**Background**

Moulding shops take small round parts out of their machines with a robot and drop them on a belt. The parts are warm and mark easily. We sell robot tooling from a catalogue to these shops and to the integrators who equip them, and we need a small pneumatic three-jaw gripper for parts of about 25 mm. We are a small firm with milling, turning, sawing, pressing and assembly. Outside suppliers do castings, sheet metal, plastic and rubber parts, springs, printing, heat treatment and plating, and stock standard pneumatics.

**Goals**

- Grip round parts of 25 mm, plus or minus 1 mm, straight over the held length. Open, leave 1.5 mm free on each side.
- Hold 0.2 kg at 6 bar while the robot accelerates at 20 m/s² along the gripper's axis, with a factor of 2 against slip. Exact centring is not needed.
- Close and open within 0.2 s each.
- Last 2 million cycles.
- Works cost below 60 euro at 1,000 a year.

**Constraints**

- One switched air line, 6 bar working and 8 bar at most. The gripper opens when the line is vented.
- Tube 6 x 4, M5 ports; the customer chooses air from above or from the side.
- Mounts by an M10 x 1 thread through a 10.2 mm hole in a bracket up to 5 mm thick.
- Within a 50 mm circle and 95 mm of height, air fitting included, jaws open or closed. Mass 75 g at most.
- Each jaw is rated for 20 N at its tip, which 8 bar must not exceed on a 25 mm part.
- A hand pushing an open jaw outward with 100 N, at the middle of its gripping face, must not bend it.
- Room at 10 to 50 °C; parts up to 100 °C, which must not be marked.

The designer's answer:

**What the jaws have to do**

Holding comes first. 0.2 kg at 9.8 + 20 m/s² is 6 N, and the factor of 2 makes it 12 N. I assume a friction coefficient of 0.5 between a soft pad and a moulded part, so three pads must press with 8 N each. The other sizing load is the hand: 100 N on one jaw is far more than any grip.

Parallel jaws would meet every diameter squarely. But 10 N about 21 mm below the body puts 210 N mm on each slide. That means three fitted guides plus something to drive them inward. It would work, but I doubt that 60 euro allows for it. Jaws that swing on pins need only a pin each and reamed holes, so I take three cranked fingers.

**One piston or three**

A single piston on the axis could spread the fingers' tails with a cone. With a 14 mm piston, a 30° cone and a friction coefficient of 0.15, each tail gets 92 / 3 / tan 38.5° = 39 N, so force is no objection. It also links the fingers. Against it stand a hard sliding cone, its wear and a retainer for the piston. The parts fall on a belt, so I can do without the link. Three small pistons lie radially in a one-piece body, each pushing one tail outward, and no cap is needed.

The lowest part of the pad meets a 25 mm part 29.3 mm below the pivot, and the piston works 11.5 mm above it. 8 N at the pad is 235 N mm. The opening spring takes 74 N mm and the pivot's friction about 9. That asks for 28 N plus 1.1 N of seal drag, or a bore of 7.8 mm at 6 bar. I choose 8.5 mm, which gives 34 N and about 10 N at each pad.

The bores set the body's width. Their floors would break into each other at 2.45 mm from the axis. At 2.7 mm they leave a wall of 0.43 mm, with equal pressure on both sides. Add a 5 mm piston and 2.4 mm of stroke and the front stands at 10.1 mm, inside the face of a hexagon 21 mm across flats. Alternate faces take the fingers, and a free one takes the side port.

**Opening without air**

In front of a resting piston there are only 2.8 mm to the face, too little for a spring. So the spring sits in a radial pocket 4.5 mm below the pivot and pushes the arm outward. With 0.6 mm music wire and 7.5 active coils it has 5.9 N/mm. It is 10.4 mm long free, 8 mm open and 7.1 mm closed, and gives 14 to 19.6 N. On a 25 mm part that is 6.5 N at the piston. I estimate 3.3 N to break the seal away after a dwell.

**Swing and pads**

The jaws stand 1.5° outward when open and swing 12°. They lie parallel on 28.8 mm, so a 25 mm part is met first by the lowest ribs, while the pads' middles stand on 26.2 mm. Pads set 1.9 mm further in would lie flat on 25 mm, but would then need about 13° of outward lean and 2.7 mm of stroke for the same access. I keep the slimmer opening and a stroke of 1.06 mm to the part, and let soft rubber take up some of the taper.

The pads are silicone, for heat and for marks. They are moulded, with four studs that pull through holes in the jaw plate, so no adhesive or screw is needed. Ribs run across the direction of pull.

**The finger's thin place**

The spring's seat cuts the lever to 2.9 by 3.9 mm, a section modulus of 5.47 mm³. The hand's 100 N acts 16.85 mm below the seat's upper root: 308 MPa. 6061-T6, at 276 MPa yield, would bend. 7075-T6, at about 503, holds. At the 20 N rating the seat sees 96 MPa.

The tail ends in a round nose of R4, which stays within 0.5 mm of the piston's axis. The finger turns on a bought 2 mm hardened pin, pressed by its knurl into one cheek of the slot. Closed without a part, the finger's heel lands on the slot's floor. This stop matters, because only the tail keeps the piston in.

**Seal beside a slot**

The finger's slot runs into the bore. I make it shallow there, with its floor 8.5 mm from the axis, and bevel its edges for the O-ring's way in. The bore is unbroken out to 7.7 mm, and the ring's groove reaches 7.4 mm at full stroke. The pistons are turned acetal and guide themselves on their two lands.

**Making a thousand**

A die for the body would not pay, and its bores would need machining anyway. The body is cut from hexagon bar in 6061-T6, with the same programs run for each finger's face and pin, indexed by 120°. Fingers are milled from flat bar. Both are anodised, and the bores are hard anodised for the seal. Only the pad needs a mould. Pins, O-rings, nuts, fittings and washers are bought.

**Air**

The tube goes on a barb in the stem's top. A 3 mm drilling leads down to the cylinders and a 2 mm hole feeds each one. The M5 side port opens into the same drilling, so barb and plug can change places. A 0.4 mm orifice in the barb softens the stops. Some 0.5 cm³ behind the pistons needs about 3 cm³ of free air, and the orifice passes about 0.14 l/s, so filling takes at least 20 ms. Any other fitting needs a like orifice or a flow control. There are no cables.

**Assembly and service**

Grease the bores, fit the O-rings and push the pistons home. Drop in the springs. Pull the pads into their jaw plates and cut off the pull tails. Push each finger in until its hub meets the slot's floor, which lines up the holes, and press the pin flush. Then come plug, nuts and barb. Test for leaks at 8 bar and for release after a dwell. A worn pad pulls off by hand; a pin drives out from its smooth end.

**Check**

- Access: met at nominal sizes, with only 0.15 mm a side to spare. The top ribs open to 29.3 mm, which leaves 1.65 mm a side on a 26 mm part. The tolerances of pad, piston and bore floor could use up the spare; they must be summed before release, and the pad thinned if they do.
- Holding: met by calculation, about 15 N against 12, also at 24 mm. The friction coefficient is to be tested.
- Jaw rating: met, about 14.5 N of the permitted 20 at the lowest ribs at 8 bar.
- Hand load: met for the finger, 308 of 503 MPa. At the very tip the same push would come close to yield. The nose presses the piston's front with a peak of about 108 MPa and may dent it; to be tested. If it dents, the piston needs a harder front.
- Closing and opening in 0.2 s: to be tested.
- 2 million cycles: to be tested. I estimate a blow of 180 N at the heel when a finger closes empty. Fatigue at the notched spring seat is still to be worked out, for this blow and for the grip.
- Opening when vented: not assured. With the thickest O-ring cord, break-away may reach 5.7 N against 5.8 N from the weakest spring on a 25 mm part, and only about 5.6 N on 26 mm. It needs a stronger spring or a closer limit on the cord, and then the test.
- Envelope: met, a 44.4 mm circle (limit 50) with the jaws open and 85.6 mm high (limit 95) with them closed.
- Mass: met, 62 g estimated against 75.
- Mounting: met. Two 4 mm nuts and a 5 mm bracket end 14.5 mm up the 16 mm stem, above the thread's run-out.
- Air connection: met, M5 above and at the side, a barb for tube 6 x 4, and fittings rated at 10 bar for a line of 8.
- Temperature and marking: silicone suits parts at 100 °C, and in a room at 50 °C the piston grows about 0.03 mm in 0.075 mm of play. Its turned diameter still needs a tolerance that fits in the rest; marking is to be tested.
- Cost: not costed, so the 60 euro is unproven until machining times and suppliers' prices are in. Pivots instead of slides, the one-piece body, bought pins and fittings and a single mould serve it.

Two more weak spots remain. The unlinked fingers hardly resist a sideways load, so a part can wander more than 2 mm before one finger is fully open. How hard the robots move sideways must be asked of the buyer; this stays open. And the O-ring's passage past the slot at assembly needs a trial before the first batch.

design.py (build123d, millimetres) builds the pieces and their assembly, and ends with product, the parts list, where each made piece names the folder of its shop programs. Its other words: bodies: what moves as one, the first standing still; joins: how the copies of a body hold; joints: a tree, each at 0 in the pose drawn; stops: copies that meet at the end of a range; followers: pushed along until they touch; springs: their two ends; cables: drawn only; order: each copy with the way it comes from, and how far; show: about six seconds of the product at work; stands: false if it is held, hung or bolted down; mounted: what a wall, door or bench holds; part_of: the larger machine; yearly: how many are made in a year; spec: the ratings, loads, sizes and flows of such a product; drives: what moves each axis; tools: tool points with their payload; tolerances: datums, sizes and fits that matter, by piece.

FILE: design.py
"""Three-finger pneumatic gripper for round parts of 25 mm.

Air pushes three radial pistons outward against the fingers' tails, and the pads swing inward.
A spring under each pivot opens the finger again when the line is vented.
"""
from math import acos, atan2, cos, degrees, hypot, pi, radians, sin, sqrt, tan

from build123d import *


# Axes
FINGER_ANGLES = (90, 210, 330)  # round the body, from +X
PIVOT_R = 8.7  # from the body's axis
PIVOT_Z = 7.7  # above the body's underside
TAIL_ARM = 11.4  # pivot to the cylinder's axis
SPRING_ARM = 4.5  # pivot down to the spring's axis
SPLAY = 1.5  # the open jaws lean out by this angle
SWING = 12  # open to closed
LEAN = SWING - SPLAY  # the closed jaws lean in by this angle

LEAD_IN = 0.3  # the usual chamfer on holes, slots and ends
LEAD_ANGLE = 30  # to the axis, where a seal or a spring goes in
LEAD_SLOPE = tan(radians(LEAD_ANGLE))

# Body: z = 0 is its underside
BODY_AF = 21
BODY_H = 35
BODY_CORNER_R = 1.2
BODY_TOP_CHAMFER = 0.3
BODY_FOOT_R = 1
FACE_R = BODY_AF / 2
STEM_D, STEM_PITCH = 10, 1  # M10 x 1, ISO 261
STEM_L = 16
STEM_CHAMFER = 1
STEM_RUNOUT = 1.5  # the thread ends this far above the shoulder
STEM_TOP = BODY_H + STEM_L

# Air ports and drillings
PORT_D, PORT_PITCH = 5, 0.8  # M5 pneumatic ports, ISO 261
PORT_DRILL_D = 4.2
PORT_FULL_L = 5  # of full thread; a tightened fitting enters 4.2
PORT_THREAD_L = PORT_FULL_L + 2.5 * PORT_PITCH  # with the tap's lead
PORT_DRILL_L = 8.5
DRILL_POINT = 140
SIDE_PORT_ANGLE = 270
SIDE_PORT_Z = BODY_H - 5
SEAT_D, SEAT_CHAMFER = 8.5, 0.2
SEAT_DEPTH = 1.8
SEAT_R = FACE_R - SEAT_DEPTH
GALLERY_D = 3  # down the axis from the top port to the cylinders
FEED_D = 2  # from the gallery into each cylinder

# Cylinders, slots and spring pockets; floors and step are measured from the body's axis
BORE_D = 8.5  # H7, fine bored from face to floor; the hard anodising closes it by 0.025
BORE_Z = PIVOT_Z + TAIL_ARM
BORE_FLOOR_R = 2.7
GALLERY_Z = BORE_Z - FEED_D / 2
SLOT_W = 4
SLOT_FLOOR_R = 5.8  # the closed finger's heel lands on it
SLOT_STEP_R = 8.5  # shallower at the bore, so that the working seal never meets the slot
SLOT_STEP_Z = 13.5
SLOT_CORNER_R = 1.6
RELIEF_D, RELIEF_DROP = 6, 1.7  # below the bore's axis: it bevels the slot's edges, so that the seal passes clear of them on its way in
RELIEF_RUNOUT = 1  # its cone below the slot's floor
POCKET_D = 3.9
RAMP_R, RAMP_DEPTH = 1.5, 0.8  # the pocket's lead-in
POCKET_FLOOR_R = 1.4
POCKET_Z = PIVOT_Z - SPRING_ARM
PIVOT_D = 2  # H7, in body and finger
SPOT_D = 2.6  # spot face where the pin enters the sloping face
SPOT_LEAD_D, SPOT_LEAD_POINT = 2.4, 118  # the lead-in, cut by a drill's point
SPOT_FLOOR = 6.8  # from the middle of the slot; the punch stops on it, with the pin flush

# Finger: the origin is its pivot, x points outward, y along the pin
LEVER_T = SLOT_W - 0.1
HUB_OUT = 3.5
HUB_R = PIVOT_R - SLOT_FLOOR_R - 0.1  # pushed against the slot's floor, the hub lines the holes up for the pin
KNEE_Z = 2.8
TAIL_LEAN = 10.5  # of the tail's back
TAIL_TOP, TIP_R = 13.3, 0.6
NOSE_Z, NOSE_R = 11.7, 4  # the round nose bears on the piston's middle when a part is gripped
NECK_X = 0.3  # clears the piston's rim
NECK_R = 2.5
HEEL_Z = -7.8  # the closed stop: it lands on the slot's floor below the pocket's lead-in
HEEL_X = 0.9  # where the heel's slope leaves the arm's underside
INSTEP = (0.1, HEEL_Z)  # where that slope flattens toward the heel
NOTCH_X, NOTCH_Z, NOTCH_W = 0.6, -SPRING_ARM, 4.7  # the spring's seat: floor, middle, width
NOTCH_ROOT_R = 0.5  # the upper root is in tension at every grip; the flat between the roots takes the spring
ARM_TOP, ARM_UNDER = -5.6, -8.3
ARM_BLEND_R = 3.5
ARM_CORNER_R = 1.5
ARM_ROOT_R = 1
PLATE_OUT = 11.4
PLATE_T, PLATE_W, PLATE_H = 3.5, 15, 20
PLATE_TOP = -9.5
PLATE_ROOT_R = 0.6
PLATE_IN = PLATE_OUT - PLATE_T
PLATE_MID = PLATE_TOP - PLATE_H / 2
STUD_PITCH = (7, 9.4)  # across, along
STUD_HOLE_D = 3.4
RECESS_D = 5.2
RECESS_DEPTH = 1.8

# Pad: the origin is the middle of its back, z along the studs
PAD_W, PAD_H = 14.6, 19.8
PAD_T = 3.5  # at its edges
PAD_HOLLOW_R = 18
PAD_MID_T = PAD_T - PAD_HOLLOW_R + sqrt(PAD_HOLLOW_R**2 - (PAD_W / 2) ** 2)
RIB_COUNT, RIB_SPAN = 14, 19
RIB_R, RIB_H = 0.35, 0.25
GRIP_RIB = (PLATE_IN - PAD_MID_T - RIB_H + RIB_R, PLATE_MID - RIB_SPAN / 2)  # centre of the lowest rib, from the pivot: it meets a part first
STUD_NECK_L = PLATE_T - RECESS_DEPTH - 0.2  # shorter than its hole, so that it draws the pad tight
STUD_HEAD_D, STUD_TIP_D = 4.2, 2.9
STUD_HEAD_H = 2.3
STUD_RIM_H = 0.6
PULL_TAIL_L, PULL_TAIL_D = 9, 2.2  # moulded on each stud to draw it through its hole, then cut off at the tip

# Piston: z = 0 is its back. It is acetal, so its two lands are its own guide rings, and both stay in the bore over the whole stroke
PISTON_D = BORE_D - 0.1  # with room for the bore's coat and for warmth
PISTON_L = 5
GROOVE_D, GROOVE_W, GROOVE_Z = 6.7, 1.3, 1  # squeezes the stretched ring by 10% in the coated bore
GROOVE_CHAMFER = 0.1
HOLLOW_D = 6  # a shallow cone that lets the air in behind the seated piston
ORING_ID, ORING_CORD = 6.5, 1  # metric stock size, nitrile 60 Shore A, greased
ORING_CORD_TOL = 0.05  # plus or minus: a thinner cord would leak, and a thicker one hold the piston against its spring
NOSE_X = (BORE_FLOOR_R + PISTON_L + NOSE_R - PIVOT_R + NOSE_Z * sin(radians(SPLAY))) / cos(radians(SPLAY))  # the open finger's nose holds the piston on the bore's floor

# Pivot pin, bought: z = 0 is its smooth end
PIN_L = 14
PIN_D = PIVOT_D - 0.04  # d9, a running fit
KNURL_D, KNURL_ROOT_D, KNURL_TEETH = PIVOT_D + 0.08, PIVOT_D - 0.16, 12  # straight knurl, as finished
KNURL_L = 3

# Return spring: music wire with closed ends, 5.9 N/mm. It gives 14 N open and 19.6 N closed, at 930 MPa, which is 39% of the wire's strength
SPRING_D, SPRING_WIRE, SPRING_COILS = 3.7, 0.6, 7.5  # solid at 6.3, closed at 7.1
SPRING_FREE, SPRING_FITTED = 10.4, 8  # at the piston 5.4 N open, 6.5 N on the nominal part and 8.1 N closed

# Bought fittings
NUT_AF, NUT_H, NUT_CORNER_R = 14, 4, 1.2  # the M10 x 1 mounting nut of small cylinders
NUT_PLACES = ((1.7, 38), (8.5, 51))  # height above the body, turn
WASHER_D, WASHER_BORE, WASHER_T = 8, 5.1, 1
WASHER_SET = 0.8  # under the tightened fitting; the washer is drawn at its free thickness
FITTING_AF, FITTING_HEAD_H, FITTING_CORNER_R = 6.8, 2.5, 0.6  # a 7 mm hexagon, at the low side of h13
FITTING_SHANK_L = 5
BARB_BORE = 2.5
ORIFICE_D, ORIFICE_L = 0.4, 1  # in the end of the barb's shank: it throttles the air both ways, so that the fingers meet their stops gently
BARB_RIDGE_D, BARB_ROOT_D, BARB_TIP_D = 5.2, 4.2, 3.4  # for tube 6 x 4
BARB_NECK_L, BARB_RIDGE_L = 1.9, 3
BARB_TURN = 33
PLUG_SLOT_W, PLUG_SLOT_DEPTH, PLUG_SLOT_TURN = 1.5, 1, 16
PLUG_TURN = 101

# Ratings
WORK_BAR, MOST_BAR = 6, 8
PART_D = 25  # the nominal part
SEAL_DRAG = 1.1  # N, running: the ring presses on the bore with 3.8 N. After a dwell it breaks away at three times this, half of what the spring gives
GRIP_TORQUE = 250  # N mm on each finger at 6 bar, at the end of the stroke; 295 on the nominal part, which is 10 N at the lowest rib
MOST_GRIP_FORCE = 20  # N at the lowest rib: the pads' rating, which 8 bar stays under
HAND_FORCE = 100  # N: a hand that forces an open jaw outward
PAYLOAD = 0.2  # kg

UP = (Align.CENTER, Align.CENTER, Align.MIN)
DOWN = (Align.CENTER, Align.CENTER, Align.MAX)


def swung(x, z, angle):
    """A point of the finger, seen from its pivot, when the jaw leans in by that angle."""
    a = radians(angle)
    return x * cos(a) + z * sin(a), z * cos(a) - x * sin(a)


def stop_x(z):
    """Where the finger's heel, at z from the pivot, lands on the slot's floor when it is closed."""
    return (SLOT_FLOOR_R - PIVOT_R - z * sin(radians(LEAN))) / cos(radians(LEAN))


def lean_on(d):
    """The lean at which the lowest ribs meet a round part of that diameter."""
    x, z = GRIP_RIB
    return degrees(acos((d / 2 + RIB_R - PIVOT_R) / hypot(x, z)) + atan2(z, x))


def stroke_at(lean):
    return swung(NOSE_X, NOSE_Z, lean)[0] - swung(NOSE_X, NOSE_Z, -SPLAY)[0]


def face_plane(angle, r=FACE_R):
    """Parallel to the body's face at that angle: x across, y up the body, z outward."""
    out = Vector(cos(radians(angle)), sin(radians(angle)), 0)
    return Plane(out * r, x_dir=(-out.Y, out.X, 0), z_dir=out)


def point_length(d, point=DRILL_POINT):
    return d / 2 / tan(radians(point / 2))


def drilling(d, depth, thread_d=None, thread_l=0):
    """A drilled hole that runs down from z = 0, with its thread at the major diameter."""
    mouth = [(thread_d / 2, 0), (thread_d / 2, -thread_l), (d / 2, -thread_l)] if thread_d else [(d / 2, 0)]
    with BuildPart(mode=Mode.PRIVATE) as hole:
        with BuildSketch(Plane.XZ):
            Polygon((0, 0), *mouth, (d / 2, -depth), (0, -depth - point_length(d)), align=None)
        revolve(axis=Axis.Z)
    return hole.part


def pocket_ramp():
    """A lead-in that runs down from z = 0 into the spring's pocket, on its -y side."""
    with BuildPart(mode=Mode.PRIVATE) as lead:
        with BuildSketch():
            with Locations((0, RAMP_R - POCKET_D / 2 - LEAD_IN)):
                Circle(RAMP_R)
        extrude(amount=RAMP_DEPTH / cos(radians(LEAD_ANGLE)), dir=(0, sin(radians(LEAD_ANGLE)), -cos(radians(LEAD_ANGLE))))
    return lead.part


def make_body():
    port = drilling(PORT_DRILL_D, PORT_DRILL_L, PORT_D, PORT_THREAD_L)
    gallery = drilling(GALLERY_D, STEM_TOP - GALLERY_Z)
    ramp = pocket_ramp()
    with BuildPart() as body:
        # Hexagon and mounting stem
        with BuildSketch() as hexagon:
            RegularPolygon(FACE_R, 6, major_radius=False)
            fillet(hexagon.vertices(), BODY_CORNER_R)
        extrude(amount=BODY_H)
        fillet(body.edges().group_by(Axis.Z)[0], BODY_FOOT_R)
        chamfer(body.edges().group_by(Axis.Z)[-1], BODY_TOP_CHAMFER)
        with Locations((0, 0, BODY_H)):
            Cylinder(STEM_D / 2, STEM_L, align=UP)
        chamfer(body.edges().group_by(Axis.Z)[-1], STEM_CHAMFER)

        # Top port and gallery; side port in its seat
        with Locations((0, 0, STEM_TOP)):
            add([port, gallery], mode=Mode.SUBTRACT)
        with Locations(face_plane(SIDE_PORT_ANGLE, SEAT_R) * Pos(0, SIDE_PORT_Z)):
            Cylinder(SEAT_D / 2, SEAT_DEPTH, align=UP, mode=Mode.SUBTRACT)
            add(port, mode=Mode.SUBTRACT)
        with Locations(face_plane(SIDE_PORT_ANGLE) * Pos(0, SIDE_PORT_Z)):
            Cone(SEAT_D / 2, SEAT_D / 2 + SEAT_CHAMFER, SEAT_CHAMFER, align=DOWN, mode=Mode.SUBTRACT)

        for angle in FINGER_ANGLES:
            face = face_plane(angle)
            # Cylinder: bore, lead-in and feed hole
            with Locations(face * Pos(0, BORE_Z)):
                Cylinder(BORE_D / 2, FACE_R - BORE_FLOOR_R, align=DOWN, mode=Mode.SUBTRACT)
                Cone(BORE_D / 2, BORE_D / 2 + LEAD_IN * LEAD_SLOPE, LEAD_IN, align=DOWN, mode=Mode.SUBTRACT)
                Cylinder(FEED_D / 2, FACE_R, align=DOWN, mode=Mode.SUBTRACT)
            # Finger slot: shallow up to the bore, deep round the pivot, lead-in on both edges
            with BuildSketch(Plane.XY.rotated((0, 0, angle))):
                Polygon((SLOT_STEP_R, 0), (FACE_R, 0), (FACE_R, SLOT_W / 2 + LEAD_IN), (FACE_R - LEAD_IN, SLOT_W / 2), (SLOT_STEP_R, SLOT_W / 2), align=None)
                mirror(about=Plane.XZ)
            extrude(amount=BORE_Z, mode=Mode.SUBTRACT)
            with BuildSketch(face):
                RectangleRounded(SLOT_W, 2 * SLOT_STEP_Z, SLOT_CORNER_R)
            extrude(amount=SLOT_FLOOR_R - FACE_R, mode=Mode.SUBTRACT)
            # Relief for the seal where slot and bore meet
            with Locations(face_plane(angle, SLOT_STEP_R) * Pos(0, BORE_Z - RELIEF_DROP)):
                Cylinder(RELIEF_D / 2, FACE_R - SLOT_STEP_R, align=UP, mode=Mode.SUBTRACT)
                Cone(RELIEF_D / 2 - RELIEF_RUNOUT * LEAD_SLOPE, RELIEF_D / 2, RELIEF_RUNOUT, align=DOWN, mode=Mode.SUBTRACT)
            # Spring pocket: the slot's flanks lead the spring in from the sides, two ramps from above and below
            with Locations(face_plane(angle, SLOT_FLOOR_R) * Pos(0, POCKET_Z)):
                Cylinder(POCKET_D / 2, SLOT_FLOOR_R - POCKET_FLOOR_R, align=DOWN, mode=Mode.SUBTRACT)
                with PolarLocations(0, 2):
                    add(ramp, mode=Mode.SUBTRACT)
            # Pin hole with its spot face and lead-in
            with Locations(face_plane(angle, PIVOT_R) * Pos(0, PIVOT_Z) * Rot(0, 90, 0)):
                Cylinder(PIVOT_D / 2, BODY_AF, mode=Mode.SUBTRACT)
                with Locations((0, 0, SPOT_FLOOR)):
                    Cylinder(SPOT_D / 2, FACE_R, align=UP, mode=Mode.SUBTRACT)
                    Cone(0, SPOT_LEAD_D / 2, point_length(SPOT_LEAD_D, SPOT_LEAD_POINT), align=DOWN, mode=Mode.SUBTRACT)
    return body.part


def lever_outline():
    """The finger's lever seen along its pin, as (x, z): arm, hub, tail, nose and heel."""
    tip = (HUB_OUT - (TAIL_TOP - KNEE_Z) * tan(radians(TAIL_LEAN)), TAIL_TOP)
    brow = (NOSE_X - sqrt(NOSE_R**2 - (TAIL_TOP - NOSE_Z) ** 2), TAIL_TOP)
    throat = (NECK_X, NOSE_Z - sqrt(NOSE_R**2 - (NOSE_X - NECK_X) ** 2))
    waist = (NECK_X, sqrt(HUB_R**2 - NECK_X**2))
    heel = (stop_x(HEEL_Z), HEEL_Z)
    tangent = atan2(heel[1], heel[0]) - acos(HUB_R / hypot(*heel))
    hip = (HUB_R * cos(tangent), HUB_R * sin(tangent))
    elbow, blend = (PLATE_OUT, ARM_TOP), (HUB_OUT, ARM_TOP)
    with BuildSketch(mode=Mode.PRIVATE) as lever:
        with BuildLine():
            Polyline(hip, heel, INSTEP, (HEEL_X, ARM_UNDER), (PLATE_OUT, ARM_UNDER), elbow, blend, (HUB_OUT, KNEE_Z), tip, brow)
            ThreePointArc(brow, (NOSE_X - NOSE_R, NOSE_Z), throat)
            Line(throat, waist)
            ThreePointArc(waist, (-HUB_R, 0), hip)
        make_face()
        for corner, radius in ((elbow, ARM_CORNER_R), (blend, ARM_BLEND_R), (tip, TIP_R), (brow, TIP_R), (throat, NECK_R), (waist, NECK_R), (INSTEP, NECK_R)):
            fillet(lever.vertices().sort_by_distance(corner)[0], radius)
    return lever.sketch


def make_finger():
    lever = lever_outline()
    with BuildPart() as finger:
        # Lever, with the neck that joins it to the jaw plate
        with BuildSketch(Plane.XZ):
            add(lever)
            Polygon((PLATE_IN - ARM_ROOT_R, ARM_UNDER), (PLATE_IN - ARM_ROOT_R, ARM_UNDER - ARM_ROOT_R), (PLATE_IN, ARM_UNDER - ARM_ROOT_R),
                    (PLATE_IN, PLATE_TOP), (PLATE_OUT, PLATE_TOP), (PLATE_OUT, ARM_UNDER), align=None)
            with Locations((PLATE_IN - ARM_ROOT_R, ARM_UNDER - ARM_ROOT_R)):
                Circle(ARM_ROOT_R, mode=Mode.SUBTRACT)
            # Spring seat
            with Locations((NOTCH_X, NOTCH_Z)):
                RectangleRounded(2 * HUB_R, NOTCH_W, NOTCH_ROOT_R, align=(Align.MAX, Align.CENTER), mode=Mode.SUBTRACT)
        extrude(amount=LEVER_T / 2, both=True)

        # Jaw plate, blended into the neck
        with BuildSketch(Plane.YZ.offset(PLATE_IN)):
            with Locations((0, PLATE_MID)):
                Rectangle(PLATE_W, PLATE_H)
            with Locations((0, PLATE_TOP)):
                Rectangle(LEVER_T + 2 * PLATE_ROOT_R, 2 * PLATE_ROOT_R)
            with Locations((0, PLATE_TOP + PLATE_ROOT_R)):
                with GridLocations(LEVER_T + 2 * PLATE_ROOT_R, 0, 2, 1):
                    Circle(PLATE_ROOT_R, mode=Mode.SUBTRACT)
        extrude(amount=PLATE_T)

        # Recessed holes for the pad's studs, chamfered on the pad's side
        with Locations(Plane.YZ.offset(PLATE_OUT) * Pos(0, PLATE_MID)):
            with GridLocations(*STUD_PITCH, 2, 2):
                CounterBoreHole(STUD_HOLE_D / 2, RECESS_D / 2, RECESS_DEPTH, PLATE_T)
        seat = finger.faces().filter_by(Plane.YZ).sort_by_distance((PLATE_IN, 0, PLATE_MID))[0]
        chamfer(seat.inner_wires().edges(), LEAD_IN)

        # Pivot hole, with a lead-in on the side from which the pin comes
        with Locations(Plane.ZX.offset(LEVER_T / 2)):
            CounterSinkHole(PIVOT_D / 2, PIVOT_D / 2 + LEAD_IN, LEVER_T, 90)
    return finger.part


def make_pad(pull_tails=False):
    """As fitted and trimmed; with pull tails, as it leaves the mould."""
    hollow_axis = Axis((0, 0, -PAD_MID_T - PAD_HOLLOW_R), (0, 1, 0))
    with BuildPart() as pad:
        # Hollow face with its ribs, turned about the axis of the hollow
        with BuildSketch(Plane.YZ):
            with Locations((0, -PAD_MID_T)):
                Rectangle(PAD_H, PAD_T, align=(Align.CENTER, Align.MIN))
            with Locations((0, RIB_R - RIB_H - PAD_MID_T)):
                with GridLocations(RIB_SPAN / (RIB_COUNT - 1), 0, RIB_COUNT, 1):
                    Circle(RIB_R)
        revolve(axis=hollow_axis)
        Box(PAD_W, 2 * PAD_H, 2 * PAD_T, align=DOWN, mode=Mode.INTERSECT)

        # Four studs, rounded at the root, whose heads spring out behind the jaw plate
        with GridLocations(*STUD_PITCH, 2, 2):
            Cylinder(STUD_HOLE_D / 2, STUD_NECK_L, align=UP)
            with Locations((0, 0, STUD_NECK_L)):
                Cylinder(STUD_HEAD_D / 2, STUD_RIM_H, align=UP)
            with Locations((0, 0, STUD_NECK_L + STUD_RIM_H)):
                Cone(STUD_HEAD_D / 2, STUD_TIP_D / 2, STUD_HEAD_H - STUD_RIM_H, align=UP)
            if pull_tails:
                with Locations((0, 0, STUD_NECK_L + STUD_HEAD_H)):
                    Cone(STUD_TIP_D / 2, PULL_TAIL_D / 2, PULL_TAIL_L, align=UP)
        back = pad.faces().filter_by(Plane.XY).sort_by(SortBy.AREA)[-1]
        fillet(back.inner_wires().edges(), LEAD_IN)
    return pad.part


def make_piston():
    r = PISTON_D / 2
    with BuildPart() as piston:
        with BuildSketch(Plane.XZ) as section:
            Polygon((0, point_length(HOLLOW_D)), (HOLLOW_D / 2, 0), (r - LEAD_IN, 0), (r, LEAD_IN),
                    (r, PISTON_L - LEAD_IN), (r - LEAD_IN, PISTON_L), (0, PISTON_L), align=None)
            with Locations((GROOVE_D / 2, GROOVE_Z)):
                Rectangle(r, GROOVE_W, align=Align.MIN, mode=Mode.SUBTRACT)
            chamfer(section.vertices().group_by(Axis.X)[-1].sort_by(Axis.Y)[1:3], GROOVE_CHAMFER)
        revolve(axis=Axis.Z)
    return piston.part


def make_pivot_pin():
    """Smooth shank; the straight knurl at the far end starts with a taper and bites into the body."""
    with BuildPart() as pin:
        with BuildSketch(Plane.XZ):
            Polygon((0, 0), (PIN_D / 2 - LEAD_IN, 0), (PIN_D / 2, LEAD_IN), (PIN_D / 2, PIN_L - KNURL_L),
                    (KNURL_D / 2, PIN_L - KNURL_L + LEAD_IN), (KNURL_D / 2, PIN_L), (0, PIN_L), align=None)
        revolve(axis=Axis.Z)
        with BuildSketch(Plane.XY.offset(PIN_L)):
            with PolarLocations(KNURL_ROOT_D / 2, KNURL_TEETH):
                RegularPolygon(KNURL_D - KNURL_ROOT_D, 6, align=(Align.MIN, Align.CENTER))
        extrude(amount=-KNURL_L, mode=Mode.SUBTRACT)
    return pin.part


def make_return_spring():
    with BuildPart() as spring:
        with BuildSketch():
            Circle(SPRING_D / 2)
            Circle(SPRING_D / 2 - SPRING_WIRE, mode=Mode.SUBTRACT)
        extrude(amount=SPRING_FITTED)
    return spring.part


def make_o_ring():
    with BuildPart() as ring:
        Torus((ORING_ID + ORING_CORD) / 2, ORING_CORD / 2)
    return ring.part


def hexagon_head(af, height, corner_r, both_sides):
    """A hexagon standing on z = 0, with round corners and the usual 30 degree chamfer on top or on both sides."""
    rim, reach = 0.48 * af, 0.6 * af
    fall = (reach - rim) * tan(radians(30))
    with BuildPart(mode=Mode.PRIVATE) as head:
        with BuildSketch() as hexagon:
            RegularPolygon(af / 2, 6, major_radius=False)
            fillet(hexagon.vertices(), corner_r)
        extrude(amount=height)
        with BuildSketch(Plane.XZ):
            foot = [(rim, 0), (reach, fall)] if both_sides else [(reach, 0)]
            Polygon((0, 0), *foot, (reach, height - fall), (rim, height), (0, height), align=None)
        revolve(axis=Axis.Z, mode=Mode.INTERSECT)
    return head.part


def make_lock_nut():
    head = hexagon_head(NUT_AF, NUT_H, NUT_CORNER_R, True)
    with BuildPart() as nut:
        add(head)
        Hole(STEM_D / 2)
        chamfer(nut.edges(Select.LAST).filter_by(GeomType.CIRCLE), LEAD_IN)
    return nut.part


def make_sealing_washer():
    with BuildPart() as washer:
        Cylinder(WASHER_D / 2, WASHER_T, align=UP)
        Hole(WASHER_BORE / 2)
    return washer.part


def make_hose_barb():
    head = hexagon_head(FITTING_AF, FITTING_HEAD_H, FITTING_CORNER_R, True)
    first = FITTING_HEAD_H + BARB_NECK_L
    with BuildPart() as barb:
        add(head)
        Cylinder(PORT_D / 2, FITTING_SHANK_L, align=DOWN)
        Cylinder(BARB_ROOT_D / 2, first, align=UP)
        for z, tip in ((first, BARB_ROOT_D), (first + BARB_RIDGE_L, BARB_TIP_D)):
            with Locations((0, 0, z)):
                Cone(BARB_RIDGE_D / 2, tip / 2, BARB_RIDGE_L, align=UP)
        with Locations((0, 0, first + 2 * BARB_RIDGE_L)):
            CounterBoreHole(ORIFICE_D / 2, BARB_BORE / 2, first + 2 * BARB_RIDGE_L + FITTING_SHANK_L - ORIFICE_L)
    return barb.part


def make_port_plug():
    head = hexagon_head(FITTING_AF, FITTING_HEAD_H, FITTING_CORNER_R, False)
    with BuildPart() as plug:
        add(head)
        Cylinder(PORT_D / 2, FITTING_SHANK_L, align=DOWN)
        with Locations(Pos(0, 0, FITTING_HEAD_H) * Rot(0, 0, PLUG_SLOT_TURN)):
            Box(2 * FITTING_AF, PLUG_SLOT_W, PLUG_SLOT_DEPTH, align=DOWN, mode=Mode.SUBTRACT)
    return plug.part


PIVOT_HEIGHT = -swung(PLATE_IN, PLATE_TOP - PLATE_H, -SPLAY)[1]
BODY_Z = PIVOT_HEIGHT - PIVOT_Z
STROKE, WORK_STROKE = stroke_at(LEAN), stroke_at(lean_on(PART_D))
SIDE_PORT = Pos(0, 0, BODY_Z + SIDE_PORT_Z) * face_plane(SIDE_PORT_ANGLE, SEAT_R).location
TOP_PORT = Pos(0, 0, BODY_Z + STEM_TOP)
BARB_TOP = BODY_Z + STEM_TOP + WASHER_SET + FITTING_HEAD_H + BARB_NECK_L + 2 * BARB_RIDGE_L


def radial(angle, r, z):
    """At r from the axis and z above the body's underside, with its own z pointing outward."""
    return Pos(0, 0, BODY_Z + z) * face_plane(angle, r).location


def finger_place(angle):
    return Rot(0, 0, angle) * Pos(PIVOT_R, 0, PIVOT_HEIGHT) * Rot(0, -SPLAY, 0)


def pad_place(angle):
    return finger_place(angle) * Plane.YZ.offset(PLATE_IN).location * Pos(0, PLATE_MID)


def pin_place(angle):
    return radial(angle, PIVOT_R, PIVOT_Z) * Rot(0, 90, 0) * Pos(0, 0, SPOT_FLOOR - PIN_L)


if __name__ == "__main__":
    finger, pad, piston, o_ring = make_finger(), make_pad(), make_piston(), make_o_ring()
    pin, spring, nut, washer = make_pivot_pin(), make_return_spring(), make_lock_nut(), make_sealing_washer()
    assembly = Compound(children=[
        Pos(0, 0, BODY_Z) * make_body(),  # Body-1
        *[finger_place(a) * finger for a in FINGER_ANGLES],  # Finger
        *[pad_place(a) * pad for a in FINGER_ANGLES],  # Pad
        *[pin_place(a) * pin for a in FINGER_ANGLES],  # Pivot pin
        *[radial(a, BORE_FLOOR_R, BORE_Z) * piston for a in FINGER_ANGLES],  # Piston
        *[radial(a, BORE_FLOOR_R + GROOVE_Z + GROOVE_W / 2, BORE_Z) * o_ring for a in FINGER_ANGLES],  # O-ring
        *[radial(a, POCKET_FLOOR_R, POCKET_Z) * spring for a in FINGER_ANGLES],  # Return spring
        *[Pos(0, 0, BODY_Z + BODY_H + z) * Rot(0, 0, turn) * nut for z, turn in NUT_PLACES],  # Lock nut
        *[port * washer for port in (TOP_PORT, SIDE_PORT)],  # Sealing washer
        TOP_PORT * Pos(0, 0, WASHER_SET) * Rot(0, 0, BARB_TURN) * make_hose_barb(),  # Hose barb-1
        SIDE_PORT * Pos(0, 0, WASHER_SET) * Rot(0, 0, PLUG_TURN) * make_port_plug(),  # Port plug-1
    ])


def outward(angle):
    return [cos(radians(angle)), sin(radians(angle)), 0]


def along_pin(angle):
    return outward(angle + 90)


def spot(angle, r, z):
    return list(radial(angle, r, z).position)


def on_pad(angle):
    """The middle of the pad's lowest rib."""
    return list((finger_place(angle) * Pos(GRIP_RIB[0], 0, GRIP_RIB[1])).position)


def push(bar):
    """A piston's force in N, less the drag of its seal."""
    return round(bar / 10 * pi * BORE_D**2 / 4 - SEAL_DRAG, 1)


def grip(stroke):
    """All three pistons move on one air signal."""
    return {f"piston {n}": stroke for n, _ in FINGERS}


FINGERS = list(enumerate(FINGER_ANGLES, 1))
ANODISED = "#6f7074 anodised aluminium"
FITTING_THREAD = [{"male": True, "d": PORT_D, "pitch": PORT_PITCH, "from": [0, 0, 0], "to": [0, 0, -FITTING_SHANK_L]}]

product = {
    "name": "Three-finger pneumatic gripper",
    "yearly": 1000,
    "pieces": {
        "Body": {"folder": "body", "material": "aluminium 6061-T6", "finish": ANODISED},
        "Finger": {"folder": "finger", "material": "aluminium 7075-T6", "finish": ANODISED},  # a strong grade for the slim arm
        "Pad": {"folder": "pad", "material": "silicone", "finish": "#0f4aa5 rubber"},
        "Piston": {"folder": "piston", "material": "acetal (POM)", "finish": "black plastic"},
        "Return spring": {"folder": "return_spring", "material": "spring steel", "finish": "blackened steel"},  # phosphated music wire, EN 10270-1 DH
        "Pivot pin": {"bought": f"knurled hinge pin {PIVOT_D} x {PIN_L}, hardened stainless, shank d9, straight knurl {KNURL_D:g} x {KNURL_L} at one end",
                      "material": "stainless steel 420", "finish": "stainless steel"},
        "O-ring": {"bought": f"ORING {ORING_ID}x{ORING_CORD}, cord +-{ORING_CORD_TOL}", "material": "rubber NBR", "finish": "black rubber"},
        "Lock nut": {"bought": "thin cylinder mounting nut M10x1, 14 across flats, 4 thick, nickel plated", "material": "mild steel S235", "finish": "nickel",
                     "threads": [{"male": False, "d": STEM_D, "pitch": STEM_PITCH, "from": [0, 0, 0], "to": [0, 0, NUT_H]}]},
        "Sealing washer": {"bought": "sealing washer for M5 fittings, 5.1 x 8 x 1, red nitrile 90 Shore A", "material": "rubber NBR", "finish": "#7a3238 rubber"},
        "Hose barb": {"bought": f"hose barb fitting M5 for tube 6 x 4, with fixed orifice {ORIFICE_D}, 10 bar, nickel plated", "material": "brass C360", "finish": "nickel", "threads": FITTING_THREAD},
        "Port plug": {"bought": "slotted hexagon blanking plug M5, 10 bar, nickel plated", "material": "brass C360", "finish": "nickel", "threads": FITTING_THREAD},
    },
    "bodies": {
        "frame": ["Body-1"],
        **{f"finger {n}": [f"Finger-{n}", f"Pad-{n}"] for n, _ in FINGERS},
        **{f"piston {n}": [f"Piston-{n}", f"O-ring-{n}"] for n, _ in FINGERS},
    },
    "joins": [
        *[[f"Pivot pin-{n}", "Body-1", "press"] for n, _ in FINGERS],  # by its knurl, in one cheek
        *[[f"Pad-{n}", f"Finger-{n}", "snap"] for n, _ in FINGERS],  # four soft studs, each drawn through its hole by its pull tail, which is then cut off
    ],
    "joints": [
        *[{"name": f"finger {n}", "type": "hinge", "on": "frame", "moves": f"finger {n}", "at": spot(a, PIVOT_R, PIVOT_Z), "axis": along_pin(a), "range": [0, SWING]} for n, a in FINGERS],
        *[{"name": f"piston {n}", "type": "slide", "on": "frame", "moves": f"piston {n}", "at": spot(a, BORE_FLOOR_R, BORE_Z), "axis": outward(a), "range": [0, STROKE]} for n, a in FINGERS],
    ],
    "stops": [  # a piston's outward stroke ends through the tail, at the finger's stop; a finger opens until its piston is home
        *[{"joint": f"finger {n}", "at": SWING, "between": [f"Finger-{n}", "Body-1"]} for n, _ in FINGERS],
        *[{"joint": f"piston {n}", "at": 0, "between": [f"Piston-{n}", "Body-1"]} for n, _ in FINGERS],
    ],
    "followers": [{"joint": f"finger {n}", "between": [f"Finger-{n}", f"Piston-{n}"], "toward": -1} for n, _ in FINGERS],
    "springs": [{"copy": f"Return spring-{n}", "from": ["frame", spot(a, POCKET_FLOOR_R, POCKET_Z)], "to": [f"finger {n}", spot(a, POCKET_FLOOR_R + SPRING_FITTED, POCKET_Z)]} for n, a in FINGERS],
    "drives": [{"joint": f"piston {n}", "by": ["Body-1", f"Piston-{n}"], "rated": push(WORK_BAR), "peak": push(MOST_BAR), "speed": 24} for n, _ in FINGERS],
    # Supply: air at 6 bar, 8 at most, from the robot's 3/2 valve through a tube 6 x 4 on the barb. There are no electric parts.
    "cables": [],
    "tools": [{"on": "Pad-1", "at": [0, 0, PIVOT_HEIGHT + GRIP_RIB[1]], "payload_kg": PAYLOAD}],
    # The body lies in an angled nest. Each finger is pushed home on its spring until its hub meets the slot's floor; the pin's shank then slides in, and its knurl is pressed flush.
    "order": [
        {"put": ["Body-1"]},
        *[step for n, a in FINGERS for step in (
            {"group": f"piston {n}", "steps": [{"put": [f"Piston-{n}"]}, {"put": [f"O-ring-{n}"], "from": outward(a + 180), "travel": 5}]},
            {"put": [f"@piston {n}"], "from": outward(a), "travel": 15},
            {"put": [f"Return spring-{n}"], "from": outward(a), "travel": 15},
            {"group": f"finger {n}", "steps": [{"put": [f"Finger-{n}"]}, {"put": [f"Pad-{n}"], "from": list(-Plane(pad_place(a)).z_dir), "travel": 6}]},
            {"put": [f"@finger {n}"], "from": outward(a), "travel": 15},
            {"put": [f"Pivot pin-{n}"], "from": along_pin(a), "travel": 20},
        )],
        {"put": ["Sealing washer-2"], "from": [0, -1, 0], "travel": 10},
        {"put": ["Port plug-1"], "from": [0, -1, 0], "travel": 12},
        {"put": ["Lock nut-1"], "from": [0, 0, 1], "travel": 20},
        {"put": ["Lock nut-2"], "from": [0, 0, 1], "travel": 15},
        {"put": ["Sealing washer-1"], "from": [0, 0, 1], "travel": 10},
        {"put": ["Hose barb-1"], "from": [0, 0, 1], "travel": 12},
    ],
    "show": [
        {"move": grip(WORK_STROKE), "seconds": 1},
        {"move": grip(WORK_STROKE), "seconds": 0.8},
        {"move": grip(0), "seconds": 1},
        {"move": grip(STROKE), "seconds": 1.2},
        {"move": grip(STROKE), "seconds": 0.6},
        {"move": grip(0), "seconds": 1.2},
    ],
    "stands": False,
    "mounted": ["Lock nut-1", "Lock nut-2"],  # they clamp the robot's bracket, which is no part of the gripper; until then both run free
    "part_of": "take-out robot's end-of-arm tool",
    "tolerances": {"Piston": {"features": [{"at": [GROOVE_D / 2, 0, GROOVE_Z + GROOVE_W / 2], "size": "js8"}]}},  # the groove's root sets the ring's squeeze
    "spec": {
        "grams": 62,
        "size": [43, None, 84],
        "mates": [["Body-1", f"M{STEM_D}x{STEM_PITCH}"], ["Body-1", f"M{PORT_D}"]],
        "work": [{"drive": f"piston {n}", "by": "fluid", "out": f"finger {n}", "travel": SWING, "newtons": GRIP_TORQUE, "rated": push(WORK_BAR)} for n, _ in FINGERS],
        "loads": [
            {"in": "Body-1", "bar": MOST_BAR},
            *[{"on": f"Pad-{n}", "newtons": MOST_GRIP_FORCE, "way": outward(a), "at": on_pad(a)} for n, a in FINGERS],
            {"on": "Finger-1", "newtons": HAND_FORCE, "way": outward(FINGER_ANGLES[0]), "at": list(pad_place(FINGER_ANGLES[0]).position)},
        ],
        # Each passage ends behind its piston: the air leaves by the way it came
        "flows": [{"of": "air", "bar": MOST_BAR, "in": [0, 0, BARB_TOP - 1], "out": spot(a, BORE_FLOOR_R + point_length(HOLLOW_D) / 3, BORE_Z), "bore": ORIFICE_D} for a in FINGER_ANGLES],
    },
}
